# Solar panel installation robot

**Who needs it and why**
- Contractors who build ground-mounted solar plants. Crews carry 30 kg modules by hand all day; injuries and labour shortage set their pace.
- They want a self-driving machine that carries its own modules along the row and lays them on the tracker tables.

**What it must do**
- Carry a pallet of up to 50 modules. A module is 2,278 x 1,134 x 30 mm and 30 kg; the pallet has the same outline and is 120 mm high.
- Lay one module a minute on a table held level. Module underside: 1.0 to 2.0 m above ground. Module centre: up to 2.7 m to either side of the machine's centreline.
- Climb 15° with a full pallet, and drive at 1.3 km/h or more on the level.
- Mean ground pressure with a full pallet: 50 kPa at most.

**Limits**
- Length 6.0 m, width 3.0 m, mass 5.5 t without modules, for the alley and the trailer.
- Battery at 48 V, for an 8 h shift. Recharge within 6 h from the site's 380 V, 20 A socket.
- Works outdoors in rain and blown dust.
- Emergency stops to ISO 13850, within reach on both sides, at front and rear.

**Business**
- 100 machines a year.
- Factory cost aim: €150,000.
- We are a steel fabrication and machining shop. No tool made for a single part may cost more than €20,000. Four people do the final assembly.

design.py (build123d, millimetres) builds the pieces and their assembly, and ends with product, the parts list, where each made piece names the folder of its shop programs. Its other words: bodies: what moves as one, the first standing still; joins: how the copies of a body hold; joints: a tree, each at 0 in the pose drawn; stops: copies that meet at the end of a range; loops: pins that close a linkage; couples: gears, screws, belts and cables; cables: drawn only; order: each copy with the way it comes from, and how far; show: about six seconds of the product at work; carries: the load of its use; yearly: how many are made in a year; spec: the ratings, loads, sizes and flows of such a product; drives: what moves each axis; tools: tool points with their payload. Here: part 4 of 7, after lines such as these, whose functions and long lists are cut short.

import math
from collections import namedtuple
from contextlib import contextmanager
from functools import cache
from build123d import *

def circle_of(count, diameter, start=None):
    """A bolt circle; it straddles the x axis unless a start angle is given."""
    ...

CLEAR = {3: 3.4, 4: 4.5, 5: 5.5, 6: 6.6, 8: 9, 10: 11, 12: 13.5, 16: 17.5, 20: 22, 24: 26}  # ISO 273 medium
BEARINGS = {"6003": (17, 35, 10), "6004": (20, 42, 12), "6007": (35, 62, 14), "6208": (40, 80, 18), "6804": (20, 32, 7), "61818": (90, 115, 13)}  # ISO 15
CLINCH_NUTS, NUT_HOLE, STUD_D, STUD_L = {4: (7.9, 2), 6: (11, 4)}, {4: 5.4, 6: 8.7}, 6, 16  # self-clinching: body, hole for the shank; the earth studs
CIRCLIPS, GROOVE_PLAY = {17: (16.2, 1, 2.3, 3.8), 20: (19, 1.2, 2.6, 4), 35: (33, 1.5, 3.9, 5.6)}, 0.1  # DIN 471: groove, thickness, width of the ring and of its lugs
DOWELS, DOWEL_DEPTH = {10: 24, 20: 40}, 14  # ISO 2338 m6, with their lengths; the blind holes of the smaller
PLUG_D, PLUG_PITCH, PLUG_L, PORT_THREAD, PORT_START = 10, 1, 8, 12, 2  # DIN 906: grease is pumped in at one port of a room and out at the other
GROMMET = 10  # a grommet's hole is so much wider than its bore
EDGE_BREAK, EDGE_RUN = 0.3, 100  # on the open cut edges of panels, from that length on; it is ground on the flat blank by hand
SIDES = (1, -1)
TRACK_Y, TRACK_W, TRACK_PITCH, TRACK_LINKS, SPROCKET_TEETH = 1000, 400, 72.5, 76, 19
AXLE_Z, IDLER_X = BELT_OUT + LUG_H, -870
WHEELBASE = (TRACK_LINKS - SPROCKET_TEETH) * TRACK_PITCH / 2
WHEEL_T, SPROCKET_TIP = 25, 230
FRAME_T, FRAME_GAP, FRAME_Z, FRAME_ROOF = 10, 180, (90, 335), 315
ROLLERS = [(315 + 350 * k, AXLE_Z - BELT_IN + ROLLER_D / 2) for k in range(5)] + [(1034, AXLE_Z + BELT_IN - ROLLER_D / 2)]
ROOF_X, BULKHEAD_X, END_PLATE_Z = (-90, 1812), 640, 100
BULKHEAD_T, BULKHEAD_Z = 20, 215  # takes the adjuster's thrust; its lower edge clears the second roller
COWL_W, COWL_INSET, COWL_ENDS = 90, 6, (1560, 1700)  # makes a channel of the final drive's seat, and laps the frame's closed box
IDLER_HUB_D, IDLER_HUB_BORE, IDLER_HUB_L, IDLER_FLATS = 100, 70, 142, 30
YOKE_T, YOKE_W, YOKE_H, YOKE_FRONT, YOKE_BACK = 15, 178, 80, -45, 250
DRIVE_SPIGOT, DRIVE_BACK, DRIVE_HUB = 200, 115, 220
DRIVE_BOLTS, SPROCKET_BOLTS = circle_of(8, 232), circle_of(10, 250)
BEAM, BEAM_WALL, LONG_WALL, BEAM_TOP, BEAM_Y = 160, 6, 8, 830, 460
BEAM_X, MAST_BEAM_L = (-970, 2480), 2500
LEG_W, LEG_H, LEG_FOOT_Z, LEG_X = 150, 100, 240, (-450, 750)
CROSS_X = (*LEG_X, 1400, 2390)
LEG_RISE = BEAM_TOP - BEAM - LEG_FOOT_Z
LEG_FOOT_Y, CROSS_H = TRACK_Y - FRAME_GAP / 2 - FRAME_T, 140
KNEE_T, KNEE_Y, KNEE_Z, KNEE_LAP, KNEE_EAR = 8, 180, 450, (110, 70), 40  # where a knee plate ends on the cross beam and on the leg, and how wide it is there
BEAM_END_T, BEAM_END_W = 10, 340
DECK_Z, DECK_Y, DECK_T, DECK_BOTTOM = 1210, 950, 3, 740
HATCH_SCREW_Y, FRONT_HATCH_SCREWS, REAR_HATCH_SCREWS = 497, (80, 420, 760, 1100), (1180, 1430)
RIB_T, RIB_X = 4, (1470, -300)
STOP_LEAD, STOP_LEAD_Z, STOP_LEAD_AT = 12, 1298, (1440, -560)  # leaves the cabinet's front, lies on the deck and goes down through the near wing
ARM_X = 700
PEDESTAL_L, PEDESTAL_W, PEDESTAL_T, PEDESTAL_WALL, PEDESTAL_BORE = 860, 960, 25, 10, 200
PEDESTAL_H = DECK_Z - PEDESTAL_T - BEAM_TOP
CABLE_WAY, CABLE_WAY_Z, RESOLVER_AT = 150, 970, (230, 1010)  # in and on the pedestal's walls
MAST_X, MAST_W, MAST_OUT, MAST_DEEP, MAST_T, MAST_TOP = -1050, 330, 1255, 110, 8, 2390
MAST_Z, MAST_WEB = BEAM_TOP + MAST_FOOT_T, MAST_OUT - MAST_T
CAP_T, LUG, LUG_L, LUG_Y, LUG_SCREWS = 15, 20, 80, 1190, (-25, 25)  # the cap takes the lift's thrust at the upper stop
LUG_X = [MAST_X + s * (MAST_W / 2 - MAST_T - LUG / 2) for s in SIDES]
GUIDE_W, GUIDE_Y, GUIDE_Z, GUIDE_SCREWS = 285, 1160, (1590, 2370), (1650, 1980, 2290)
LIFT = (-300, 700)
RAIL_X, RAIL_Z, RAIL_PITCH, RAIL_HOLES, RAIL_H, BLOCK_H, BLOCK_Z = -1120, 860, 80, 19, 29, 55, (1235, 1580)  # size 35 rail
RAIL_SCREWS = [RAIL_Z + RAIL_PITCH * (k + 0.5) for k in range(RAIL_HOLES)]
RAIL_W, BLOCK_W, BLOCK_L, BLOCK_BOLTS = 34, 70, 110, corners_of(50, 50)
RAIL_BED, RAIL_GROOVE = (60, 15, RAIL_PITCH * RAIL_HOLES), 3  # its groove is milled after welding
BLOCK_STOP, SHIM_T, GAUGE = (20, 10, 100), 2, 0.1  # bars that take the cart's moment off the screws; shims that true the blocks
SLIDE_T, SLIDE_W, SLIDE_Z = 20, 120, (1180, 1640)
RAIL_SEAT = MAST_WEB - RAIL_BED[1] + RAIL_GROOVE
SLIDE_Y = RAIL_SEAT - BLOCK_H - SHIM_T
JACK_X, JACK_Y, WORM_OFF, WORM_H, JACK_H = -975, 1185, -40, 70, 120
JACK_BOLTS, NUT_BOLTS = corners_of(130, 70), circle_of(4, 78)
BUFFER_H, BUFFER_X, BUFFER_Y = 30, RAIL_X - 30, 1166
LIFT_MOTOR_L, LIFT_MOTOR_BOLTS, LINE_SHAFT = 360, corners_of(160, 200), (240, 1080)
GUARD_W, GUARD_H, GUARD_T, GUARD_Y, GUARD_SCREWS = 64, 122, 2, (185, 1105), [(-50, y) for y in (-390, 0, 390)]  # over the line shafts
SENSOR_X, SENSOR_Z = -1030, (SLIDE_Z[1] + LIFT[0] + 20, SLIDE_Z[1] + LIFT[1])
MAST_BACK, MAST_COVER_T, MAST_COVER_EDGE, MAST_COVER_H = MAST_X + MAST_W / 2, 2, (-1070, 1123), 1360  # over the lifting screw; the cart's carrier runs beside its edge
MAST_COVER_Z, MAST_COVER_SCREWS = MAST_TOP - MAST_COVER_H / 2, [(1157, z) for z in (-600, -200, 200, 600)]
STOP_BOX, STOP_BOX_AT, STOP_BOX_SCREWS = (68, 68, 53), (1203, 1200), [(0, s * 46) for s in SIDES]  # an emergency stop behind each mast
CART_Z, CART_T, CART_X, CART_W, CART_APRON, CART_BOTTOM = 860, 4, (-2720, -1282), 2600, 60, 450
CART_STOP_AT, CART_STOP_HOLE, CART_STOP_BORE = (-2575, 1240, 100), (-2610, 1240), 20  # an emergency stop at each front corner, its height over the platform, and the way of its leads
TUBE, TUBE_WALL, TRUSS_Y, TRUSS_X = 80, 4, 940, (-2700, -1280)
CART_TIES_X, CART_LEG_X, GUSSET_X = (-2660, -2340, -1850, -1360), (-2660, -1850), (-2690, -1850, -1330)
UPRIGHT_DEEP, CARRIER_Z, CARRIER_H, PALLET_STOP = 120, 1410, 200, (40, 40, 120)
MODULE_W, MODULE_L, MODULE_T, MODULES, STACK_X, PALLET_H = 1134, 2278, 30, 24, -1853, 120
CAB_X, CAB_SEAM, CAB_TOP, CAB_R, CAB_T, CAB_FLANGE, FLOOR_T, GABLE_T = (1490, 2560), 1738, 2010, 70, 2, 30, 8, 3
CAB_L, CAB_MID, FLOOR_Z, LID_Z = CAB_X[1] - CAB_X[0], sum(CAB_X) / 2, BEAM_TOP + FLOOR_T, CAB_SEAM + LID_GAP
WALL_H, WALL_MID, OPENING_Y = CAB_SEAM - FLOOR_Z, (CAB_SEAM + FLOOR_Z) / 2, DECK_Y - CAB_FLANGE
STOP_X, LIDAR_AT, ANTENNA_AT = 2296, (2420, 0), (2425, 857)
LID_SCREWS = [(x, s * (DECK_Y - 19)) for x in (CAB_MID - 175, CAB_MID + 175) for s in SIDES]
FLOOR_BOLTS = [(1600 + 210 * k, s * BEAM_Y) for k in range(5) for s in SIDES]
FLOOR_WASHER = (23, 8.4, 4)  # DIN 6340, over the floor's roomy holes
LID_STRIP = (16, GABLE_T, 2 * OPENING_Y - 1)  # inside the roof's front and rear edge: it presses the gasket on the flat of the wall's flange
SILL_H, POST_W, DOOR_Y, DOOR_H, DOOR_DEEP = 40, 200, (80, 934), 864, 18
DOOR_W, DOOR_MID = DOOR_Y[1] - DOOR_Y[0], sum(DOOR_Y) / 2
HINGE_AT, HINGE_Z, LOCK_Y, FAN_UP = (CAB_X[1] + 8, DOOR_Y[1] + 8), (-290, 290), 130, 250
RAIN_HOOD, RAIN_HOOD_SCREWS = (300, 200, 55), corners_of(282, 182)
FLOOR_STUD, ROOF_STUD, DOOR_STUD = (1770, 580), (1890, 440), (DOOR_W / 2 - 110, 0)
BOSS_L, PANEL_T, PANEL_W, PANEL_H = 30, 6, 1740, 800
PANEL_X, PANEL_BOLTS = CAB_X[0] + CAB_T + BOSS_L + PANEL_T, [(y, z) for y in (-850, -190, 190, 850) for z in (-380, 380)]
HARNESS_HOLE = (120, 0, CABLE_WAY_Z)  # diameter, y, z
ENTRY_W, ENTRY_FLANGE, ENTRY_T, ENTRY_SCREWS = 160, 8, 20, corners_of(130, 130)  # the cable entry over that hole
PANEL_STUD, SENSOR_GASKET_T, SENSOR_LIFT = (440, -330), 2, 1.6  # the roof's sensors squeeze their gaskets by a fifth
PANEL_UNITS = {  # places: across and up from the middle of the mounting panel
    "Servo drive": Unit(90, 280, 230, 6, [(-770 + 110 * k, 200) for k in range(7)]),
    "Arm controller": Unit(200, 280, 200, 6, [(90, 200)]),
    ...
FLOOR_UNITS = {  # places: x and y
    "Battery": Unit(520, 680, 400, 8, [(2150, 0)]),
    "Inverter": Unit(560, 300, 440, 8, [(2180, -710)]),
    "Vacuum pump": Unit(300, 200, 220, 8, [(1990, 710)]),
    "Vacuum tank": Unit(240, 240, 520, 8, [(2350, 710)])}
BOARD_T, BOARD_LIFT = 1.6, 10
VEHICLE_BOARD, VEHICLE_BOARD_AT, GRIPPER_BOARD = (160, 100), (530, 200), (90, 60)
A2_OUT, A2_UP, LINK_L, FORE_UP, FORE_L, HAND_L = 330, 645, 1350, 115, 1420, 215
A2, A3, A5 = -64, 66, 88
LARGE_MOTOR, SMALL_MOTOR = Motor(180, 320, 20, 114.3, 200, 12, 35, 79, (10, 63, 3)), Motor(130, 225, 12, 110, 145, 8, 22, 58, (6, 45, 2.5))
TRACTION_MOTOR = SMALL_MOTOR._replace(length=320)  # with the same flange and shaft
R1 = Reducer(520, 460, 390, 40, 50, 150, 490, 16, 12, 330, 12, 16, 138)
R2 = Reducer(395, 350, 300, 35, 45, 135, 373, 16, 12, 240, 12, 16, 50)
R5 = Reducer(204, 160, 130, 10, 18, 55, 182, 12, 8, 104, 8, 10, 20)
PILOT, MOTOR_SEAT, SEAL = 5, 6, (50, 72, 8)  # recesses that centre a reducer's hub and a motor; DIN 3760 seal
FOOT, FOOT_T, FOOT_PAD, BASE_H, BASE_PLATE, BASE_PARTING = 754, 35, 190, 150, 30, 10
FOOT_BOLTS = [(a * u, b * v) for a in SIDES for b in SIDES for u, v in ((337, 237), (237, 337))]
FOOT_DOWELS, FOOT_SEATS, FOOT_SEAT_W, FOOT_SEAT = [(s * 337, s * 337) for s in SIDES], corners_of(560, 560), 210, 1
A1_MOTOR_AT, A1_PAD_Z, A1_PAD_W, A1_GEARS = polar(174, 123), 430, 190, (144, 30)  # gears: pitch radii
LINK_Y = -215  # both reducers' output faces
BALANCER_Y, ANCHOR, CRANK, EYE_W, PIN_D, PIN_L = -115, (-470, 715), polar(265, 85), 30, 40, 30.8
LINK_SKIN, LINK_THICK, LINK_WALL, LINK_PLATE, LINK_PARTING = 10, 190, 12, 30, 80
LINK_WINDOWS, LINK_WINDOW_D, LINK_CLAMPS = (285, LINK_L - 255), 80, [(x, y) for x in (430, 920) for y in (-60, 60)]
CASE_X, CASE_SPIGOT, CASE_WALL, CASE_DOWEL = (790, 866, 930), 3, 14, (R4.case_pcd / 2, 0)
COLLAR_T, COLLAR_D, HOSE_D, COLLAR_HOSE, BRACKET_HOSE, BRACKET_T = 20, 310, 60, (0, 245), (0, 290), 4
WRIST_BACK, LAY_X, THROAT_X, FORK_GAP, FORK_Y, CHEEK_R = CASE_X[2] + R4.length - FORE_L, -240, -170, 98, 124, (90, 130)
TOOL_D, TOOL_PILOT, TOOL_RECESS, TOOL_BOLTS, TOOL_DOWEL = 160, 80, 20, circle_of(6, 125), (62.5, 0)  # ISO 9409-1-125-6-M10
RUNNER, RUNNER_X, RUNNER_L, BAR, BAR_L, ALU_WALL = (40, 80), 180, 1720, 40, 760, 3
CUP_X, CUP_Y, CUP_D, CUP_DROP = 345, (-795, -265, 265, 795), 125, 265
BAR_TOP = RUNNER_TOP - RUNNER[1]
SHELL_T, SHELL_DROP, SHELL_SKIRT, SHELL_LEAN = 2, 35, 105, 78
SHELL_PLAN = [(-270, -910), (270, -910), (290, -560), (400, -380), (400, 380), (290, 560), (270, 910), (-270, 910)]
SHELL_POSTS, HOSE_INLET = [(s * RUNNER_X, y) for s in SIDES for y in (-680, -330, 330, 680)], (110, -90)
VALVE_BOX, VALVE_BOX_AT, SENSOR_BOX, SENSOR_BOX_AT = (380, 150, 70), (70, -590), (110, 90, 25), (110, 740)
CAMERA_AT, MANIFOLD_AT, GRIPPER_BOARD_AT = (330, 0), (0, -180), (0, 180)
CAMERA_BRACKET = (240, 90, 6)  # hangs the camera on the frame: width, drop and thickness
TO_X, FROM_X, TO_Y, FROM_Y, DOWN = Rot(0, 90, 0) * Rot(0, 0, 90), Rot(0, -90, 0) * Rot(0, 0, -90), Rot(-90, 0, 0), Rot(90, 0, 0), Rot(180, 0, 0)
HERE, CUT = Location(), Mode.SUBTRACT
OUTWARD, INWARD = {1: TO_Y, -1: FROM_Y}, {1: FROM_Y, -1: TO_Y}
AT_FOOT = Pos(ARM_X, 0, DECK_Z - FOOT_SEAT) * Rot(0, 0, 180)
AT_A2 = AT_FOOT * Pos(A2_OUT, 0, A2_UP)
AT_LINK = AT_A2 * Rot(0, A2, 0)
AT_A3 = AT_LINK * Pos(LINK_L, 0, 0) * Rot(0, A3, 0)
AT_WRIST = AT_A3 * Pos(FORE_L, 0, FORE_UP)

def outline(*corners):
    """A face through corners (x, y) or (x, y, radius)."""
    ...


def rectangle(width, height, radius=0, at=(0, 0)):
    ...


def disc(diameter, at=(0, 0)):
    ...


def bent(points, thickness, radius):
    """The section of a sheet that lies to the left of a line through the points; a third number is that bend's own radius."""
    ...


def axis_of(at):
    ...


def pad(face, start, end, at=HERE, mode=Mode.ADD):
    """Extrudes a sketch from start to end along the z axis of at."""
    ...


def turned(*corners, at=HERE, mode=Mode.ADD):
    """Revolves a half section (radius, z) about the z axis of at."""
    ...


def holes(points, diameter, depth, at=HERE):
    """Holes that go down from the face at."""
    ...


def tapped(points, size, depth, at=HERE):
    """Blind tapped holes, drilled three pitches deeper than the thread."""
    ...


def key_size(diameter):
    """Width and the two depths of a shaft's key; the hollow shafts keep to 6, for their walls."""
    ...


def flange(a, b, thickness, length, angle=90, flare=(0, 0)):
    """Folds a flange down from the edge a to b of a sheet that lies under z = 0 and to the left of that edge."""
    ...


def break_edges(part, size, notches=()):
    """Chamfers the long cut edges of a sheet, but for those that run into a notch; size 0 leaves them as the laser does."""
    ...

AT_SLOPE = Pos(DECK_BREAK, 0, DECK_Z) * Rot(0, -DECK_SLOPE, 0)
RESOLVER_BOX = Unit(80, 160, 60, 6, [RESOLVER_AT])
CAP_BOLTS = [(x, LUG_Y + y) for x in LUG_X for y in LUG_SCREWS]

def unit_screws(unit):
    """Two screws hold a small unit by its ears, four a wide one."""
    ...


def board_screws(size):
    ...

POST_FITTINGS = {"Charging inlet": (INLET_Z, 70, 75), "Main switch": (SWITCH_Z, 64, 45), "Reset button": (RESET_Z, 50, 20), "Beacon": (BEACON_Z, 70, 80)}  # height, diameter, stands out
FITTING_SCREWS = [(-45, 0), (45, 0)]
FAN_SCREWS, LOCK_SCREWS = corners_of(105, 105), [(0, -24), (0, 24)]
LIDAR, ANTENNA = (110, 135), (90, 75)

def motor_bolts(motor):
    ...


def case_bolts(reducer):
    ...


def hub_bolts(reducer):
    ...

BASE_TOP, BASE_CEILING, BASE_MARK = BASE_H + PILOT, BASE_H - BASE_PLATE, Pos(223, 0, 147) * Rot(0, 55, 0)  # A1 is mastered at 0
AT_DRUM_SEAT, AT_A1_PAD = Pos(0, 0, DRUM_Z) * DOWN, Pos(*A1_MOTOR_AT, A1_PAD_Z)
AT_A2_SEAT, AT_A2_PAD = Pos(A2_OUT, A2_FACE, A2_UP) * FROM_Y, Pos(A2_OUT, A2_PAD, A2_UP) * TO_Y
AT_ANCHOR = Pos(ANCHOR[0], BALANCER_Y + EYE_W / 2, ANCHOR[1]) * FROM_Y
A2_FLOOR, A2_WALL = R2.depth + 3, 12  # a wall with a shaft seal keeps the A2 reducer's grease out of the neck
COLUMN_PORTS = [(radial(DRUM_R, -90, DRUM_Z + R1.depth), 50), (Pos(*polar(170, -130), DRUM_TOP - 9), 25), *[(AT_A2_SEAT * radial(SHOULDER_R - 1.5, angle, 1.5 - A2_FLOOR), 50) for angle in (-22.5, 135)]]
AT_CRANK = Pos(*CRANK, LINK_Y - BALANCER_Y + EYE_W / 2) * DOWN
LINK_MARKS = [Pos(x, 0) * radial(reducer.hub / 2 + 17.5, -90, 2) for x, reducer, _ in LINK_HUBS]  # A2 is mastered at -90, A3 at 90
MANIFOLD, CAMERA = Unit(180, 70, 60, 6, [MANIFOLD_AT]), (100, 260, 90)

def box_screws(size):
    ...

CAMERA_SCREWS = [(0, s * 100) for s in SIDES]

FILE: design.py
@cache
def make_gripper_shell(edge_break=EDGE_BREAK):
    plan = [Vector(p) for p in SHELL_PLAN]
    edges = [b - a for a, b in zip(plan, (*plan[1:], plan[0]))]
    spread = SHELL_SKIRT * math.cos(math.radians(SHELL_LEAN))
    flares = [(spread if a.cross(b).Z > 0 else -SHELL_SKIRT) * math.tan(math.radians(a.get_angle(b)) / 2) for a, b in zip((edges[-1], *edges), edges)]  # the blank opens at hollow corners
    with BuildPart() as part:
        pad(outline(*SHELL_PLAN), -SHELL_T, 0)
        for k, (a, edge) in enumerate(zip(plan, edges)):
            ends = (flares[k], flares[(k + 1) % len(plan)])
            gaps = [0.5 if f > 0 else 3 for f in ends]
            way = edge.normalized()
            flange(a + way * (gaps[0] - 0.5), a + edge - way * (gaps[1] - 0.5), SHELL_T, SHELL_SKIRT, SHELL_LEAN, ends)
        holes([(0, 0)], TOOL_D + 4, SHELL_T)
        holes([HOSE_INLET], HOSE_D + GROMMET, SHELL_T)
        holes([VALVE_BOX_AT, SENSOR_BOX_AT], 20, SHELL_T)
        for points, at in ((SHELL_POSTS, (0, 0)), (box_screws(VALVE_BOX), VALVE_BOX_AT), (box_screws(SENSOR_BOX), SENSOR_BOX_AT), (CAMERA_SCREWS, CAMERA_AT)):
            holes(points, CLEAR[6], SHELL_T, Pos(*at))
        break_edges(part, edge_break, [corner for corner, flare in zip(plan, flares) if flare < 0])
    return part.part


@cache
def make_top_box(size):
    with BuildPart() as part:
        pad(rectangle(*size[:2], 8), 0, size[2])
        tapped(box_screws(size), 6, 12, DOWN)
    return part.part


@cache
def make_camera_bracket():
    (width, drop, thickness), root = CAMERA_BRACKET, RUNNER_X + RUNNER[0] / 2
    with BuildPart() as part:
        pad(bent([(CAMERA_AT[0] + CAMERA[0] / 2, -SHELL_T), (root, -SHELL_T), (root, -SHELL_T - drop)], thickness, 2 * thickness), -width / 2, width / 2, FROM_Y)
        holes(CAMERA_SCREWS, CLEAR[6], thickness, Pos(*CAMERA_AT, -SHELL_T))
    return part.part


@cache
def make_camera():
    with BuildPart() as part:
        pad(rectangle(*CAMERA[:2], 12), -CAMERA[2], 0)
        for y in (-90, 0, 90):
            pad(disc(44, (0, y)), -CAMERA[2] - 12, -CAMERA[2])
        tapped(CAMERA_SCREWS, 6, 12)
    return part.part


CUP_H = 45
STEM_END = BAR_TOP - BAR + CUP_DROP - CUP_H


@cache
def make_cup_stem():
    """A hollow spring plunger; z = 0 is the underside of the bar."""
    with BuildPart() as part:
        turned((3.5, BAR + 40), (6, BAR + 40), (6, BAR + 22), (10, BAR + 22), (10, 0), (16, 0), (16, -8), (11, -8), (11, 22 - STEM_END), (14, 22 - STEM_END), (14, -STEM_END), (6.58, -STEM_END), (6.58, 12 - STEM_END), (3.5, 12 - STEM_END))
    return part.part


@cache
def make_cup():
    """z = 0 is the shoulder under its G1/4 spigot."""
    radius = CUP_D / 2
    with BuildPart() as part:
        turned((3.5, 10), (6.58, 10), (6.58, 0), (16, 0), (16, -14), (42, -20), (radius, 2 - CUP_H), (radius, -CUP_H), (radius - 3, -CUP_H), (40, -28), (3.5, -26))
    return part.part


# ---- Standard fasteners: a screw's origin is the middle of the face that bears on the work
@cache
def make_screw(size, length, head):
    radius = size / 2
    with BuildPart() as part:
        turned((0, -length), (radius - 0.6, -length), (radius, 0.6 - length), (radius, 0), (0, 0))
        if head == "Bolt":  # ISO 4017
            pad(hexagon({12: 18, 16: 24, 24: 36}[size]), 0, {12: 7.5, 16: 10, 24: 15}[size])
        elif head == "Button screw":  # ISO 7380
            turned((0, 0), (0.875 * size, 0), (0.875 * size, 0.1 * size), (0.4 * size, 0.55 * size), (0, 0.55 * size))
            pad(hexagon(0.62 * size), 0.2 * size, size, mode=CUT)
        else:  # ISO 4762
            pad(disc({3: 5.5, 4: 7, 5: 8.5, 6: 10, 8: 13, 10: 16, 12: 18, 16: 24}[size]), 0, size)
            pad(hexagon(0.8 * size), 0.45 * size, size, mode=CUT)
    return part.part


def hexagon(across):
    return outline(*circle_of(6, across / math.cos(math.pi / 6), 0))


@cache
def make_nut(size, across, height):
    with BuildPart() as part:
        pad(hexagon(across), 0, height)
        holes([(0, 0)], size, height, Pos(0, 0, height))
    return part.part


@cache
def make_clinch_nut(size):
    (body, height), shank = CLINCH_NUTS[size], NUT_HOLE[size]
    with BuildPart() as part:
        turned((size / 2, -0.9), (shank / 2, -0.9), (shank / 2, 0), (body / 2, 0), (body / 2, height), (size / 2, height))
    return part.part


@cache
def make_dowel(size):
    with BuildPart() as part:
        pad(disc(size), 0, DOWELS[size])
        chamfer(part.edges().filter_by(GeomType.CIRCLE), size / 10)
    return part.part


@cache
def make_circlip(size):
    groove, thickness, width, lug = CIRCLIPS[size]
    with BuildPart() as part:
        pad(disc(groove + 1.6 * width, (0, 0.2 * width)), 0, thickness)
        pad(rectangle(3 * lug, 2 * lug, 0.5, (0, -groove / 2)), 0, thickness)
        pad(disc(groove + 2 * lug), 0, thickness, mode=Mode.INTERSECT)
        pad(disc(groove), 0, thickness, mode=CUT)
        pad(rectangle(lug, size, at=(0, -size / 2)), 0, thickness, mode=CUT)
    return part.part


@cache
def make_grease_plug():
    with BuildPart() as part:
        pad(disc(PLUG_D), -PLUG_L, 0)
        chamfer(part.edges().filter_by(GeomType.CIRCLE), 0.6)
        pad(hexagon(5), -4, 0, mode=CUT)
    return part.part


# ---- The robot is put together: each copy gets its place, its body and its step of the order
PLACES, BODIES, JOINS, JOINTS, COUPLES, ORDER, SCREWS = {}, {"chassis": []}, [], [], [], [], {}
OPEN = [ORDER]
UP, BELOW = (0, 0, 1), (0, 0, -1)


def spot(at):
    return [round(v, 3) for v in at.position]


def heading(way):
    return [round(v, 6) for v in (axis_of(way) if isinstance(way, Location) else Vector(way))]


def copies(piece, body, *places):
    known = PLACES.setdefault(piece, [])
    names = [f"{piece}-{len(known) + k + 1}" for k in range(len(places))]
    known += places
    BODIES.setdefault(body, []).extend(names)
    return names


def put(names, way=UP, travel=400, **more):
    OPEN[-1].append({"put": names, **({} if more.keys() & {"path", "in_place"} else {"from": heading(way), "travel": travel}), **more})
    return names


def fit(piece, body, places, way=None, join=None, to=(), **more):
    """Puts copies of a piece on, by default from where their z axis points, and joins each to the copies named."""
    places = [places] if isinstance(places, Location) else places
    names = put(copies(piece, body, *places), way or places[0], **more)
    JOINS.extend([name, other, join] for name in names for other in to)
    return names


def weld(piece, body, places, way, *to):
    return fit(piece, body, places, way, "weld", sum(to, []))


def screws(size, length, body, at, points=((0, 0),), head="Screw", travel=0, singly=False, **more):
    name = f"{head} M{size}x{length}"
    SCREWS[name] = {"Screw": "ISO4762", "Bolt": "ISO4017", "Button screw": "ISO7380"}[head] + f" M{size}x{length}"
    for batch in [[p] for p in points] if singly else [points]:
        fit(name, body, [at * Pos(*p) for p in batch], travel=travel or length + 5, **more)


def clinch_nuts(size, body, at, points, sheet):
    fit(f"Clinch nut M{size}", body, [at * Pos(*p) for p in points], None, "press", sheet)


EARTH_STUDS = []


def earth_stud(body, at, thickness, sheet):
    """Pressed in from the sheet's outer face; its nut takes the lug of an earth wire."""
    fit("Earth stud", body, at, at * DOWN, "press", sheet)
    fit("Nut M6", body, at * Pos(0, 0, thickness))
    EARTH_STUDS.append((body, at))


@contextmanager
def group(name, way=UP, **more):
    """What is put on inside is built aside, and then goes on as one."""
    OPEN.append([])
    yield
    ORDER.append({"group": name, "steps": OPEN.pop()})
    put([f"@{name}"], way, **more)


def joint(name, on, at, span=None, kind="hinge", moves=None, **more):
    JOINTS.append({"name": name, "type": kind, "on": on, "moves": moves or name, "at": spot(at), "axis": heading(at), **({"range": list(span)} if span else {}), **more})


def couple(follows, drive, between, **more):
    COUPLES.append({"follows": follows, "drive": drive, "between": [names[0] for names in between], **more})


def bearing(size, fixed, turning, at, way, housing=(), shaft=(), on_shaft="press"):
    """On the long shafts the inner ring slides on, and retaining compound holds it."""
    outer, inner = copies(f"Bearing {size} outer ring", fixed, at), copies(f"Bearing {size} inner ring", turning, at)
    put(outer + inner, way)
    JOINS.extend([*[[outer[0], other, "press"] for other in housing], *[[inner[0], other, on_shaft] for other in shaft]])
    return outer, inner


def key(body, at, diameter, z, shaft):
    """A parallel key, driven into its seat."""
    width, sunk, _ = key_size(diameter)
    return fit(f"Key {width}", body, at * Pos(diameter / 2 - sunk, 0, z) * TO_X, None, "press", shaft, travel=10)


def circlip(body, at, size, clip, shaft, way):
    face, side = clip
    fit(f"Circlip {size}", body, at * Pos(0, 0, face - CIRCLIPS[size][1] * (side < 0)), way, "snap", shaft)


def meshed(at, mate, cone):
    """Turns a mitre gear until a gap faces its mate's tooth."""
    ways = [axis_of(a.inverse() * b) for a, b in ((at, mate), (mate, at))]
    return at * Rot(0, 0, (sum(math.degrees(math.atan2(way.Y, way.X)) for way in ways) + 180 / cone.teeth) % (360 / cone.teeth))


def dowels(size, body, at, points, host):
    """Driven half way into the face at."""
    fit("Dowel" if size == 10 else "Base dowel", body, [at * Pos(*p, -DOWELS[size] / 2) for p in points], None, "press", host)


def grease_plugs(body, at, ports):
    for port, _ in ports:
        fit("Grease plug", body, at * port * Pos(0, 0, -1))


MOTORS = {}


def motor(kind, name, body, at):
    """A servo motor, whose rotor is the body of that name."""
    parts = [copies(f"{kind} motor {part}", name if part == "rotor" else body, at) for part in ("stator", "rotor", "brake", "resolver")]
    put(sum(parts, []), at * DOWN)
    joint(name, body, at)
    MOTORS[name] = ([parts[0][0], parts[1][0]], body, at)
    return parts[1]


def motor_screws(size, body, at, length):
    screws(size.screw, length, body, at * DOWN * Pos(0, 0, size.flange), motor_bolts(size), travel=size.length + length)


def reducer(axis, fixed, turning, at, way, *inputs):
    parts = [copies(f"A{axis} reducer case", fixed, at), copies(f"A{axis} reducer hub", turning, at), *[copies(*given) for given in inputs]]
    put(sum(parts, []), way)
    return parts


def case_screws(size, body, at, length):
    screws(size.case_m, length, body, at * Pos(0, 0, size.flange), case_bolts(size))


def mount(name, unit, body, at, length):
    names = fit(name, body, at)
    screws(unit.screw, length, body, at * Pos(0, 0, 4), unit_screws(unit))
    return names


def mount_board(name, size, body, at):
    fit("Standoff", body, [at * Pos(*p) for p in board_screws(size)])
    fit(name, body, at * Pos(0, 0, BOARD_LIFT))
    screws(3, 6, body, at * Pos(0, 0, BOARD_LIFT + BOARD_T), board_screws(size))


C = "chassis"
NAME = {1: "far", -1: "near"}
AT_TRACK = {s: Pos(IDLER_X, s * TRACK_Y, 0) * FROM_Y for s in SIDES}

# Socket screws are class 12.9, the others 10.9; all go in with threadlocker
# The chassis is MIG welded in a jig; on it, the masts and the cart, seams and open cut edges are dressed with a flap disc before painting
beams = fit("Long beam", C, [Pos(sum(BEAM_X) / 2, s * BEAM_Y, BEAM_TOP - BEAM / 2) * TO_X for s in SIDES], UP)
mast_beam = weld("Mast beam", C, Pos(MAST_X, 0, BEAM_TOP - BEAM / 2) * FROM_Y, (-1, 0, 0), beams)
cross_beams = weld("Cross beam", C, [Pos(x, 0, BEAM_TOP - BEAM / 2) * FROM_Y for x in CROSS_X], BELOW, beams)
for s, beam in zip(SIDES, beams):
    legs = weld("Leg", C, [Rot(0, 0, 90 - 90 * s) * Pos(s * x, LEG_FOOT_Y - LEG_RISE / 2, LEG_FOOT_Z + LEG_RISE / 2) * Rot(45, 0, 0) for x in LEG_X], BELOW, [beam])
    for x, leg, cross_beam in zip(LEG_X, legs, cross_beams):
        for k in SIDES:
            weld("Knee plate", C, Pos(x + k * (LEG_W + KNEE_T) / 2, 0, 0) * (TO_X if s > 0 else FROM_X), BELOW, [leg, cross_beam, beam])
    with group(f"{NAME[s]} track frame", (0, s, 0)):
        plates = [fit(f"{which} track plate", C, AT_TRACK[s] * Pos(0, 0, k * s * (FRAME_GAP + FRAME_T) / 2), UP) for which, k in (("Inner", 1), ("Outer", -1))]
        roof = weld("Track roof", C, Pos(IDLER_X, s * TRACK_Y, FRAME_ROOF), UP, *plates)
        weld("Track bulkhead", C, Pos(IDLER_X + BULKHEAD_X, s * TRACK_Y, AXLE_Z) * TO_X, BELOW, roof, *plates)
        weld("Track end plate", C, Pos(IDLER_X + ROOF_X[1], s * TRACK_Y, 0) * TO_X, None, roof, *plates)
        weld("Drive cowl", C, AT_TRACK[s] * Pos(0, 0, s * (FRAME_GAP / 2 + FRAME_T + COWL_W / 2)), (0, -s, 0), plates[0])
    JOINS.extend([leg, plates[0][0], "weld"] for leg in legs)
wall_z = BEAM_TOP + PEDESTAL_H / 2
walls = [weld("Pedestal side", C, Pos(ARM_X, s * BEAM_Y, wall_z) * FROM_Y, UP, [beam])[0] for s, beam in zip(SIDES, beams)]
ends = weld("Pedestal end", C, [Pos(ARM_X + s * (PEDESTAL_L / 2 - 30), 0, wall_z) * TO_X for s in SIDES], UP, walls)
pedestal = weld("Pedestal plate", C, Pos(ARM_X, 0, DECK_Z), UP, walls, ends)
ribs = [weld(f"{which} deck rib", C, Pos(x, 0, BEAM_TOP) * TO_X, UP, beams)[0] for which, x in zip(("Rear", "Front"), RIB_X)]
for s in SIDES:
    with group(f"{NAME[s]} deck wing"):
        wing = fit(f"{NAME[s].title()} deck wing", C, HERE)
        clinch_nuts(6, C, AT_SLOPE * Pos(0, 0, -DECK_T) * DOWN, [(-run, -s * HATCH_SCREW_Y) for run in FRONT_HATCH_SCREWS], wing)
        clinch_nuts(6, C, Pos(0, 0, DECK_Z - DECK_T) * DOWN, [(x, -s * HATCH_SCREW_Y) for x in REAR_HATCH_SCREWS], wing)
    JOINS.extend([wing[0], rib, "weld"] for rib in ribs)
    weld("Deck side", C, Pos(0, s * (DECK_Y - DECK_T / 2), 0) * FROM_Y, (0, s, 0), wing, ribs)
    beam_end = weld("Mast beam end", C, Pos(MAST_X, s * (MAST_BEAM_L + BEAM_END_T) / 2, BEAM_TOP - BEAM / 2) * FROM_Y, (0, s, 0), mast_beam)
    foot = weld(f"{NAME[s].title()} mast foot", C, Pos(0, 0, MAST_Z), UP, mast_beam, beam_end)
    mast = weld(f"{NAME[s].title()} mast", C, HERE, UP, foot)
    weld("Rail bed", C, Pos(RAIL_X, s * (MAST_WEB - RAIL_BED[1] / 2), RAIL_Z + RAIL_BED[2] / 2) * Rot(0, 0, 90 + 90 * s), (0, -s, 0), mast)
    weld("Cap lug", C, [Pos(x, s * LUG_Y, MAST_TOP - LUG / 2) * FROM_Y for x in LUG_X], UP, mast)

AT_LIFT_MOTOR = Pos(JACK_X + WORM_OFF, 0, MAST_Z)
weld("Lift motor seat", C, AT_LIFT_MOTOR, UP, mast_beam)
for s, wall in zip(SIDES, ends):
    fit("Pedestal grommet", C, Pos(ARM_X + s * (PEDESTAL_L / 2 - 30 - PEDESTAL_WALL / 2), 0, CABLE_WAY_Z) * Rot(0, 90 * s, 0), None, "snap", [wall], path=[[s * 60, 0, 0], [0, 0, 600]])
fit("Deck grommet", C, Pos(*STOP_LEAD_AT, DECK_Z - DECK_T), None, "snap", wing)

# Tracks
for s in SIDES:
    side, out = NAME[s], OUTWARD[s]
    for k, (x, z) in enumerate(ROLLERS):
        at, name = Pos(IDLER_X + x, s * TRACK_Y, z) * TO_Y, f"{side} roller {k + 1}"
        put(copies("Roller axle", C, at) + copies("Roller shell", name, at), path=[[0, 0, -300]] if z < AXLE_Z else [[0, 0, 200], [0, s * 400, 0]])
        joint(name, C, at)
    for face in (TO_Y, FROM_Y):
        flip = 1 if face is FROM_Y else -1
        screws(16, 35, C, Pos(IDLER_X, s * TRACK_Y, 0) * face * Pos(0, 0, FRAME_GAP / 2 + FRAME_T), [(x, flip * z) for x, z in ROLLERS], "Bolt")
    at, idler = Pos(IDLER_X, s * TRACK_Y, AXLE_Z) * TO_Y, f"{side} idler"
    with group(f"{side} idler set", (-1, 0, 0)):
        fit("Idler yoke", C, at * Rot(90, 0, 0), UP)
        fit("Track adjuster", C, Pos(YOKE_BACK, 0, 0) * Pos(at.position) * TO_X)
        screws(16, 40, C, Pos(YOKE_BACK - YOKE_T, 0, 0) * Pos(at.position) * FROM_X, head="Bolt")
        with group(idler, (-1, 0, 0)):
            hub = fit("Idler hub", idler, at)
            wheel = weld("Idler disc", idler, at, None, hub)
            for face in (at, at * DOWN):
                bearing("6208", idler, C, face * Pos(0, 0, IDLER_HUB_L / 2 - BEARINGS["6208"][2]), face, hub)
        fit("Support washer", C, [face * Pos(0, 0, IDLER_HUB_L / 2) for face in (at, at * DOWN)], UP)
        fit("Idler axle", C, at)
    screws(16, 40, C, Pos(BULKHEAD_X + BULKHEAD_T, 0, 0) * Pos(at.position) * TO_X, head="Bolt", path=[[200, 0, 0], [0, 0, -300]])
    joint(idler, C, at)
    centre, track, rotor = Pos(IDLER_X + WHEELBASE, s * TRACK_Y, AXLE_Z), f"{side} track", f"{side} traction rotor"
    at = centre * out * Rot(0, 0, 90 + 90 * s)
    at_motor = at * Pos(0, 0, -DRIVE_BACK)
    case, hub, pinion = copies("Final drive case", C, at), copies("Final drive hub", track, at), copies("Final drive pinion", rotor, at_motor)
    put(case + hub + pinion, at)
    screws(12, 30, C, at * DOWN * Pos(0, 0, FRAME_GAP / 2 + FRAME_T), DRIVE_BOLTS, "Bolt", 200)
    sprocket = fit("Sprocket", track, at)
    screws(12, 45, track, at * Pos(0, 0, WHEEL_T / 2), SPROCKET_BOLTS)
    JOINS.append([motor("Traction", rotor, C, at_motor)[0], pinion[0], "press"])  # here and in the arm, an input gear is keyed and bolted on its motor's shaft and goes in with it
    motor_screws(TRACTION_MOTOR, C, at_motor, 25)
    belt = fit("Track belt", C, AT_TRACK[s] * Pos(0, AXLE_Z), in_place="wound")
    joint(track, C, centre * TO_Y)
    couple(idler, track, (wheel, sprocket), belt=belt[0])
    for k in range(len(ROLLERS)):
        name = f"{side} roller {k + 1}"
        couple(name, track, (BODIES[name], sprocket), belt=belt[0])
    couple(rotor, track, (pinion, hub), ratio=-165 * s, unit=True)

# Lift
AT_RAIL = {s: Pos(RAIL_X, s * RAIL_SEAT, 0) * INWARD[s] * Rot(0, 0, 90 - 90 * s) for s in SIDES}
for s in SIDES:
    blocks = put(copies("Rail", C, AT_RAIL[s] * Pos(0, RAIL_Z)) + copies("Rail block", "cart", *[AT_RAIL[s] * Pos(0, z) for z in BLOCK_Z]), AT_RAIL[s])[1:]
    hidden = [z for z in RAIL_SCREWS if any(abs(z - block) <= BLOCK_L / 2 + 10 for block in BLOCK_Z)]
    screws(8, 25, C, AT_RAIL[s] * Pos(0, 0, RAIL_H - 12), [(0, z) for z in RAIL_SCREWS if z not in hidden])
    screws(8, 25, C, AT_RAIL[s] * Pos(0, 0, RAIL_H - 12), [(0, z) for z in hidden], aside={block: [0, 0, 170] for block in blocks})
    fit("Buffer", C, Pos(BUFFER_X, s * BUFFER_Y, MAST_Z))
for z in SENSOR_Z:
    at = Pos(SENSOR_X, -MAST_WEB, z) * TO_Y
    fit("Limit sensor", C, at)
    screws(4, 12, C, at * Pos(0, 0, 5), [(-12, 0), (12, 0)])
AT_LINE = AT_LIFT_MOTOR * Pos(0, 0, WORM_H)
JACKS = {}
with group("lift drive", path=[[0, 0, 20], [-22, 0, 0], [0, 0, 1700]]):
    lift_motor = put(copies("Lift motor case", C, AT_LIFT_MOTOR) + copies("Lift motor shaft", "line shaft", AT_LINE * TO_Y))
    for s in SIDES:
        out, at, screw = AT_LINE * OUTWARD[s], Pos(JACK_X, s * JACK_Y, MAST_Z), f"{NAME[s]} lift screw"
        first = fit("Coupling", "line shaft", out * Pos(0, 0, LINE_SHAFT[0]), None, "clamp", lift_motor[1:])
        shaft = fit("Line shaft", "line shaft", out, None, "clamp", first)
        second = fit("Coupling", "line shaft", out * Pos(0, 0, LINE_SHAFT[1]), None, "clamp", shaft)
        JACKS[s] = [copies("Jack case", C, at), copies("Jack worm", "line shaft", Pos(0, s * JACK_Y, 0) * AT_LINE * INWARD[s]), copies("Jack screw", screw, at), copies("Jack nut", "cart", at * Pos(0, 0, SLIDE_Z[1] - MAST_Z))]
        put(sum(JACKS[s], []), out)
        JOINS.append([JACKS[s][1][0], second[0], "clamp"])
        joint(screw, C, at)
        couple(screw, "lift", (JACKS[s][2], JACKS[s][3]), ratio=-36, unit=True)  # lead 10
joint("line shaft", C, AT_LINE * TO_Y)
couple("line shaft", "near lift screw", (JACKS[-1][1], JACKS[-1][2]), ratio=6, unit=True)
screws(10, 30, C, AT_LIFT_MOTOR * Pos(0, 0, 12), LIFT_MOTOR_BOLTS)
for s in SIDES:
    screws(10, 30, C, Pos(JACK_X, s * JACK_Y, MAST_Z + 15), JACK_BOLTS, path=[[0, 0, 145], [0, -s * 200, 0], [0, 0, 1600]])
    at = Pos(JACK_X + WORM_OFF, s * sum(GUARD_Y) / 2, BEAM_TOP)
    fit("Shaft guard", C, at)
    screws(6, 10, C, at * Pos(0, 0, GUARD_T), GUARD_SCREWS)

high, low = CART_Z - CART_T - TUBE / 2, CART_BOTTOM + TUBE / 2
carrier_x = TRUSS_X[1] + UPRIGHT_DEEP + TUBE / 2
AT_CART_STOP = {s: Pos(CART_STOP_AT[0], s * CART_STOP_AT[1], CART_Z + CART_STOP_AT[2]) * FROM_X for s in SIDES}
with group("cart", travel=2000):  # MIG welded
    chords = {}
    for z in (low, high):
        if z == high:
            legs = {s: weld("Cart leg", "cart", [Pos(x, s * TRUSS_Y, (low + high) / 2) for x in CART_LEG_X], UP, chords[low, s]) for s in SIDES}
        for s in SIDES:
            chords[z, s] = weld("Cart chord", "cart", Pos(sum(TRUSS_X) / 2, s * TRUSS_Y, z) * TO_X, UP, legs[s] if z == high else [])
        ties = weld("Cart tie", "cart", [Pos(x, 0, z) * FROM_Y for x in (CART_TIES_X if z == high else CART_TIES_X[:2] + CART_TIES_X[3:])], UP, chords[z, 1], chords[z, -1])
    gussets = sum((weld("Cart gusset", "cart", [Pos(x, s * (TRUSS_Y + TUBE / 2), CART_Z - CART_T) * (TO_X if s > 0 else FROM_X) for x in GUSSET_X], (0, s, 0), chords[high, s]) for s in SIDES), [])
    platform = weld("Platform", "cart", Pos(0, 0, CART_Z), UP, chords[high, 1], chords[high, -1], gussets)
    for s in SIDES:
        weld("Pallet guide", "cart", [Pos(STACK_X - k * (MODULE_W - 100) / 2, s * (MODULE_L / 2 + 10), CART_Z) * Rot(0, 0, 90 - 90 * s) for k in (0, 1)], UP, platform)
        weld("Pallet stop", "cart", Pos(STACK_X - MODULE_W / 2 - 10 - PALLET_STOP[0] / 2, s * TRUSS_Y, CART_Z + PALLET_STOP[1] / 2) * FROM_Y, UP, platform)
        weld("Stop plate", "cart", AT_CART_STOP[s], UP, platform)
    uprights = sum((weld("Cart upright", "cart", Pos(TRUSS_X[1] + UPRIGHT_DEEP / 2, s * TRUSS_Y, (CART_BOTTOM + CARRIER_Z + CARRIER_H / 2) / 2), (1, 0, 0), chords[low, s], chords[high, s]) for s in SIDES), [])
    carrier = weld("Cart carrier", "cart", Pos(carrier_x, 0, CARRIER_Z) * FROM_Y, (1, 0, 0), uprights)
    for s in SIDES:
        slide = weld("Slide plate", "cart", AT_RAIL[s] * Pos(0, 0, BLOCK_H + SHIM_T + SLIDE_T / 2), (0, s, 0), carrier)
        weld("Block stop", "cart", [Pos(RAIL_X + k * (BLOCK_W / 2 + GAUGE + BLOCK_STOP[0] / 2), s * (SLIDE_Y + BLOCK_STOP[1] / 2), z) for k, z in zip((-1, 1), BLOCK_Z)], (0, s, 0), slide)
        weld("Nut shelf", "cart", Pos(JACK_X, s * JACK_Y, SLIDE_Z[1] + SLIDE_T / 2) * Rot(90 - 90 * s, 0, 0), UP, slide)
joint("lift", C, Pos(RAIL_X, 0, CARRIER_Z), LIFT, "slide", "cart")
for s in SIDES:
    for z in BLOCK_Z[::-1]:
        fit("Block shim", "cart", AT_RAIL[s] * Pos(0, z, BLOCK_H), path=[[0, 0, SLIDE_Z[0] - BLOCK_L / 2 - 10 - z], [0, -s * 120, 0], [300, 0, 0], [0, 0, 1500]])
    for z in BLOCK_Z:
        screws(8, 30, "cart", AT_RAIL[s] * Pos(0, z, BLOCK_H + SHIM_T + SLIDE_T), BLOCK_BOLTS, travel=400)
    screws(8, 35, "cart", Pos(JACK_X, s * JACK_Y, SLIDE_Z[1] + SLIDE_T), NUT_BOLTS)
    with group(f"{NAME[s]} mast cap"):
        cap = fit("Mast cap", C, Pos(0, 0, MAST_TOP + CAP_T / 2) * Rot(90 - 90 * s, 0, 0), UP)
        fit("Screw bush", C, Pos(JACK_X, s * JACK_Y, MAST_TOP + CAP_T), None, "press", cap)
        fit("Buffer", C, Pos(BUFFER_X, s * BUFFER_Y, MAST_TOP) * DOWN)
    screws(10, 30, C, Pos(0, 0, MAST_TOP + CAP_T), [(x, s * y) for x, y in CAP_BOLTS], "Button screw")
    fit("Mast cover", C, Pos(0, 0, MAST_COVER_Z) * Rot(90 - 90 * s, 0, 0), (1, 0, 0))
    screws(6, 10, C, Pos(MAST_BACK + MAST_COVER_T, 0, MAST_COVER_Z) * TO_X, [(s * y, z) for y, z in MAST_COVER_SCREWS], "Button screw")
    fit("Platform grommet", "cart", Pos(CART_STOP_HOLE[0], s * CART_STOP_HOLE[1], CART_Z - CART_T), None, "snap", platform)
    for body, at in ((C, Pos(MAST_BACK, s * STOP_BOX_AT[0], STOP_BOX_AT[1]) * TO_X), ("cart", AT_CART_STOP[s])):
        fit("Stop box", body, at)
        screws(6, 12, body, at * Pos(0, 0, 4), STOP_BOX_SCREWS, travel=80)
        fit("Stop button", body, at * Pos(0, 0, STOP_BOX[2]))
fit("Stack guide", C, HERE, (-1, 0, 0))
screws(8, 12, C, Pos(MAST_X - MAST_W / 2 - 4, 0, 0) * FROM_X, [(-GUIDE_Y - 45, z) for z in GUIDE_SCREWS], "Button screw")

# Cabinet
AT_SIDE, AT_PANEL = {s: Pos(CAB_MID, s * DECK_Y, WALL_MID) * OUTWARD[s] for s in SIDES}, Pos(PANEL_X, 0, WALL_MID) * TO_X
AT_DOOR = {s: Pos(CAB_X[1] + DOOR_DEEP, s * DOOR_MID, WALL_MID) * TO_X * Rot(0, 0, 90 - 90 * s) for s in SIDES}
AT_POST, AT_ENTRY = Pos(CAB_X[1], 0, WALL_MID) * TO_X, Pos(CAB_X[0] + CAB_T, *HARNESS_HOLE[1:]) * TO_X
with group("cabinet"):  # stitch welded, its seams sealed before coating
    floor = fit("Cabinet floor", C, Pos(0, 0, FLOOR_Z))
    earth_stud(C, Pos(*FLOOR_STUD, BEAM_TOP), FLOOR_T, floor)
    with group("front wall"):
        front = fit("Cabinet front", C, Pos(CAB_X[0], 0, WALL_MID) * TO_X)
        weld("Panel boss", C, [AT_PANEL * Pos(*p, -PANEL_T - BOSS_L) for p in PANEL_BOLTS], None, front)
        clinch_nuts(6, C, AT_ENTRY * Pos(0, 0, -CAB_T) * DOWN, ENTRY_SCREWS, front)
    JOINS.append([front[0], floor[0], "weld"])
    sill = weld("Cabinet sill", C, Pos(CAB_X[1], 0, FLOOR_Z), UP, floor)
    post = weld("Cabinet post", C, AT_POST, None, sill)
    head = weld("Cabinet sill", C, Pos(CAB_X[1], 0, CAB_SEAM) * DOWN, UP, post)
    sides = [weld("Cabinet side", C, AT_SIDE[s], None, floor, front, sill, head) for s in SIDES]
    for s, wall in zip(SIDES, sides):
        weld("Hinge pin half", C, [Pos(HINGE_AT[0], s * HINGE_AT[1], WALL_MID + z) * Rot(0, 0, 180) for z in HINGE_Z], (1, 0, 0), wall)
fit("Floor washer", C, [Pos(*p, FLOOR_Z) for p in FLOOR_BOLTS], travel=25)
screws(8, 20, C, Pos(0, 0, FLOOR_Z + FLOOR_WASHER[2]), FLOOR_BOLTS)
put(copies("Entry frame", C, AT_ENTRY) + copies("Entry insert", C, AT_ENTRY), AT_ENTRY)
screws(6, 16, C, AT_ENTRY * Pos(0, 0, ENTRY_FLANGE), ENTRY_SCREWS, travel=330)
fit("Wall grommet", C, Pos(CAB_X[0], 0, STOP_LEAD_Z) * TO_X, (-1, 0, 0), "snap", front)
with group("mounting panel", (1, 0, 0), path=[[60, 0, 0], [0, 0, 1000]]):
    earth_stud(C, AT_PANEL * Pos(*PANEL_STUD, -PANEL_T), PANEL_T, fit("Mounting panel", C, AT_PANEL))
    for name, unit in PANEL_UNITS.items():
        for place in unit.places:
            mount(name, unit, C, AT_PANEL * Pos(*place), 10)
    mount_board("Vehicle board", VEHICLE_BOARD, C, AT_PANEL * Pos(*VEHICLE_BOARD_AT))
screws(8, 16, C, AT_PANEL, PANEL_BOLTS, travel=330)
for s in SIDES:
    at = Pos(STOP_X - CAB_MID, 0, 0) * AT_SIDE[s]
    fit("Stop button", C, at)
    fit("Stop contacts", C, at * Pos(0, 0, -CAB_T), at * DOWN)
for name, unit in FLOOR_UNITS.items():  # hoisted in and out with the lid off, which also lays the fuses and contactors open from the deck
    mount(name, unit, C, Pos(*unit.places[0], FLOOR_Z), 12)
for name, (z, _, _) in POST_FITTINGS.items():
    fit(name, C, AT_POST * Pos(0, z - WALL_MID))
    screws(5, 16, C, AT_POST * Pos(0, z - WALL_MID, 5), FITTING_SCREWS)
    fit("Nut M5", C, [AT_POST * Pos(x, z - WALL_MID + y, -CAB_T) * DOWN for x, y in FITTING_SCREWS], path=[[-100, 0, 0], [0, 0, 1200]])
for s, wall in zip(SIDES, sides):
    fit("Side gasket", C, Pos(CAB_MID, s * (DECK_Y - CAB_FLANGE / 2), CAB_SEAM) * Rot(0, 0, 90 - 90 * s), UP, "glue", wall)
for x, wall in ((CAB_X[0] + CAB_FLANGE / 2, front), (CAB_X[1] - CAB_FLANGE / 2, head)):
    fit("Cross gasket", C, Pos(x, 0, CAB_SEAM), UP, "glue", wall)
with group("lid"):
    roof = fit("Roof", C, HERE)
    earth_stud(C, Pos(*ROOF_STUD, CAB_TOP) * DOWN, CAB_T, roof)
    weld("Lid strip", C, [Pos(CAB_MID + s * (CAB_L / 2 - CAB_T - LID_STRIP[0] / 2), 0, LID_Z + LID_STRIP[1] / 2) * FROM_Y for s in SIDES], BELOW, roof)
    for s in SIDES:
        points = [(x, y) for x, y in LID_SCREWS if y * s > 0]
        with group(f"{NAME[s]} gable", (0, s, 0)):
            gable = fit("Gable", C, Pos(CAB_MID, s * DECK_Y, LID_Z) * Rot(0, 0, 90 + 90 * s) * FROM_Y)
            clinch_nuts(6, C, Pos(0, 0, LID_Z + GABLE_T), points, gable)
            weld("Gasket stop", C, [Pos(*p, CAB_SEAM) for p in points], BELOW, gable)
        JOINS.append([gable[0], roof[0], "weld"])
    for name, at, (_, height) in (("Lidar", LIDAR_AT, LIDAR), ("Antenna", ANTENNA_AT, ANTENNA)):
        fit("Sensor gasket", C, Pos(*at, CAB_TOP + SENSOR_GASKET_T))
        put(copies(name, C, Pos(*at, CAB_TOP + SENSOR_LIFT)) + copies(f"{name} band", C, Pos(*at, CAB_TOP + SENSOR_LIFT + 0.3 * height)))
        screws(6, 12, C, Pos(*at, CAB_TOP - CAB_T) * DOWN, circle_of(2, 50, 0))
screws(6, 16, C, Pos(0, 0, CAB_SEAM - CAB_T) * DOWN, LID_SCREWS)
for s in SIDES:
    door, lock = f"{NAME[s]} door", f"{NAME[s]} lock"
    with group(door, path=[[0, 0, 30], [100, 0, 0]]):
        leaf = fit("Door", door, AT_DOOR[s])
        weld("Hinge socket half", door, [Pos(HINGE_AT[0], s * HINGE_AT[1], WALL_MID + z) * Rot(0, 0, -90 * s) for z in HINGE_Z], (0, s, 0), leaf)
        earth_stud(door, AT_DOOR[s] * Pos(*DOOR_STUD) * DOWN, CAB_T, leaf)
        for centre, points in (((LOCK_Y - DOOR_MID, 0), LOCK_SCREWS), *[((0, k * FAN_UP), RAIN_HOOD_SCREWS) for k in SIDES]):
            clinch_nuts(4, door, AT_DOOR[s] * Pos(*centre, -CAB_T) * DOWN, points, leaf)
        fit("Door seal", door, AT_DOOR[s] * Pos(0, 0, -CAB_T), (-1, 0, 0), "glue", leaf)
        fit("Fan", door, AT_DOOR[s] * Pos(0, FAN_UP, -CAB_T), (-1, 0, 0))
        screws(4, 12, door, AT_DOOR[s] * Pos(0, FAN_UP), FAN_SCREWS)
        for k in SIDES:
            at = AT_DOOR[s] * Pos(0, k * FAN_UP) * Rot(0, 0, 90 - 90 * s)
            fit("Rain hood", door, at)
            screws(4, 8, door, at * Pos(0, 0, 2), RAIN_HOOD_SCREWS, travel=80)
    at = AT_DOOR[s] * Pos(LOCK_Y - DOOR_MID, 0)
    put(copies("Lock case", door, at) + copies("Lock cam", lock, at), path=[[0, s * 21, 0], [100, 0, 0]])
    screws(4, 8, door, at * Pos(0, 0, 4), LOCK_SCREWS)
    joint(door, C, Pos(HINGE_AT[0], s * HINGE_AT[1], WALL_MID) * Rot(90 - 90 * s, 0, 0), (0, 189), after={lock: 90}, holds_by="hand")
    joint(lock, door, at, (0, 90))
AT_RESOLVER_BOX = Pos(ARM_X + PEDESTAL_L / 2 - 30 + PEDESTAL_WALL / 2, *RESOLVER_AT) * TO_X
fit("Resolver box", C, AT_RESOLVER_BOX, path=[[60, 0, 0], [0, 0, 1200]])
screws(6, 12, C, AT_RESOLVER_BOX * Pos(0, 0, 4), unit_screws(RESOLVER_BOX), path=[[100, 0, 0], [0, 0, 1200]])
fit("Front hatch", C, AT_SLOPE, UP)
screws(6, 12, C, AT_SLOPE * Pos(0, 0, DECK_T), [(-run, s * HATCH_SCREW_Y) for run in FRONT_HATCH_SCREWS for s in SIDES], "Button screw")
fit("Rear hatch", C, Pos(0, 0, DECK_Z))
screws(6, 12, C, Pos(0, 0, DECK_Z + DECK_T), [(x, s * HATCH_SCREW_Y) for x in REAR_HATCH_SCREWS for s in SIDES], "Button screw")

# Arm: the faces of reducers, motors, gear cases, lids and covers get flange sealant; "glue" is retaining compound; the wrist's reducers come filled and sealed
AT_FORE, AT_CORE = AT_A3 * Pos(0, 0, FORE_UP) * TO_X, AT_LINK * Pos(0, LINK_Y, 0) * FROM_Y
AT_R4, AT_R5 = AT_FORE * Pos(0, 0, CASE_X[2]), AT_WRIST * Pos(0, FORK_Y + R5.flange, 0) * FROM_Y
BACK = AT_FORE * DOWN
dowels(20, C, AT_FOOT, FOOT_DOWELS, pedestal)
with group("base and column"):
    with group("column"):
        column = fit("Column", "column", AT_FOOT)
        fit("Lip sleeve", "column", AT_FOOT, BELOW, "press", column)
        fit("Shaft seal", "column", AT_FOOT * AT_A2_SEAT * Pos(0, 0, -A2_FLOOR - SEAL[2]), None, "press", column)
        grease_plugs("column", AT_FOOT, COLUMN_PORTS)
        at, at_motor = AT_FOOT * AT_DRUM_SEAT, AT_FOOT * AT_A1_PAD * DOWN
        case, hub, centre, pinion = reducer(1, "column", C, at, at, ("A1 centre gear", "A1 centre gear", at), ("A1 pinion", "A1 rotor", at_motor))
        case_screws(R1, "column", at, 70)
        JOINS.append([motor("Large", "A1 rotor", "column", at_motor)[0], pinion[0], "press"])
        motor_screws(LARGE_MOTOR, "column", at_motor, 40)
        joint("A1", C, AT_FOOT, (-185, 185), moves="column")
        joint("A1 centre gear", "column", AT_FOOT)
        couple("A1 rotor", "A1", (pinion, case), ratio=-197, unit=True)
        couple("A1 centre gear", "A1 rotor", (centre, pinion), ratio=A1_GEARS[1] / A1_GEARS[0], unit=True)
    fit("Cable tube", C, AT_FOOT, BELOW)
    fit("Base", C, AT_FOOT, BELOW)
    screws(16, 55, C, AT_FOOT * Pos(0, 0, BASE_CEILING) * DOWN, hub_bolts(R1))
screws(24, 60, C, AT_FOOT * Pos(0, 0, FOOT_T), FOOT_BOLTS, "Bolt")
at, at_motor = AT_FOOT * AT_A2_SEAT, AT_FOOT * AT_A2_PAD * DOWN * Rot(0, 0, 90)
case, hub, pinion = reducer(2, "column", "link", at, at, ("A2 input gear", "A2 rotor", at_motor))
case_screws(R2, "column", at, 65)
JOINS.append([motor("Large", "A2 rotor", "column", at_motor)[0], pinion[0], "press"])
motor_screws(LARGE_MOTOR, "column", at_motor, 40)
joint("A2", "column", AT_A2 * TO_Y, (-140 - A2, -5 - A2), moves="link")
couple("A2 rotor", "A2", (pinion, hub), ratio=-235, unit=True)
with group("link arm", AT_CORE):
    link = fit("Link arm", "link", AT_CORE)
    link_panel = fit("Link jacket panel", "link", AT_CORE * Pos(0, 0, LINK_SKIN), AT_CORE * DOWN, "glue", link)  # hook and loop on a self-adhesive strip
    fit("Split grommet", "link", [AT_CORE * Pos(x, 0, LINK_SKIN + LINK_WALL) * DOWN for x in LINK_WINDOWS], None, "snap", link)
screws(16, 55, "link", AT_CORE * Pos(0, 0, LINK_PLATE), hub_bolts(R2))
anchor, crank = AT_FOOT * Pos(ANCHOR[0], BALANCER_Y, ANCHOR[1]), AT_LINK * Pos(CRANK[0], BALANCER_Y, CRANK[1])
AT_BALANCER = Location(Plane(anchor.position, x_dir=(0, 1, 0), z_dir=crank.position - anchor.position))
BALANCER_L = (crank.position - anchor.position).length
with group("balancer"):
    eyes = {"balancer": AT_BALANCER, "balancer rod": AT_BALANCER * Pos(0, 0, BALANCER_L)}
    halves = put(copies("Balancer cylinder", "balancer", eyes["balancer"]) + copies("Balancer rod", "balancer rod", eyes["balancer rod"]))
    balls = [bearing("GE40", body, carrier, at * TO_X, at * TO_X, [half])[1] for half, (body, at), carrier in zip(halves, eyes.items(), ("column", "link"))]
fit("Balancer pin", "column", AT_FOOT * AT_ANCHOR, None, "glue", balls[0])
fit("Balancer pin", "link", AT_CORE * AT_CRANK, None, "glue", balls[1])
joint("balancer", "column", anchor * TO_Y)
joint("balancer rod", "balancer", AT_BALANCER, (525 - BALANCER_L, 837 - BALANCER_L), "slide")
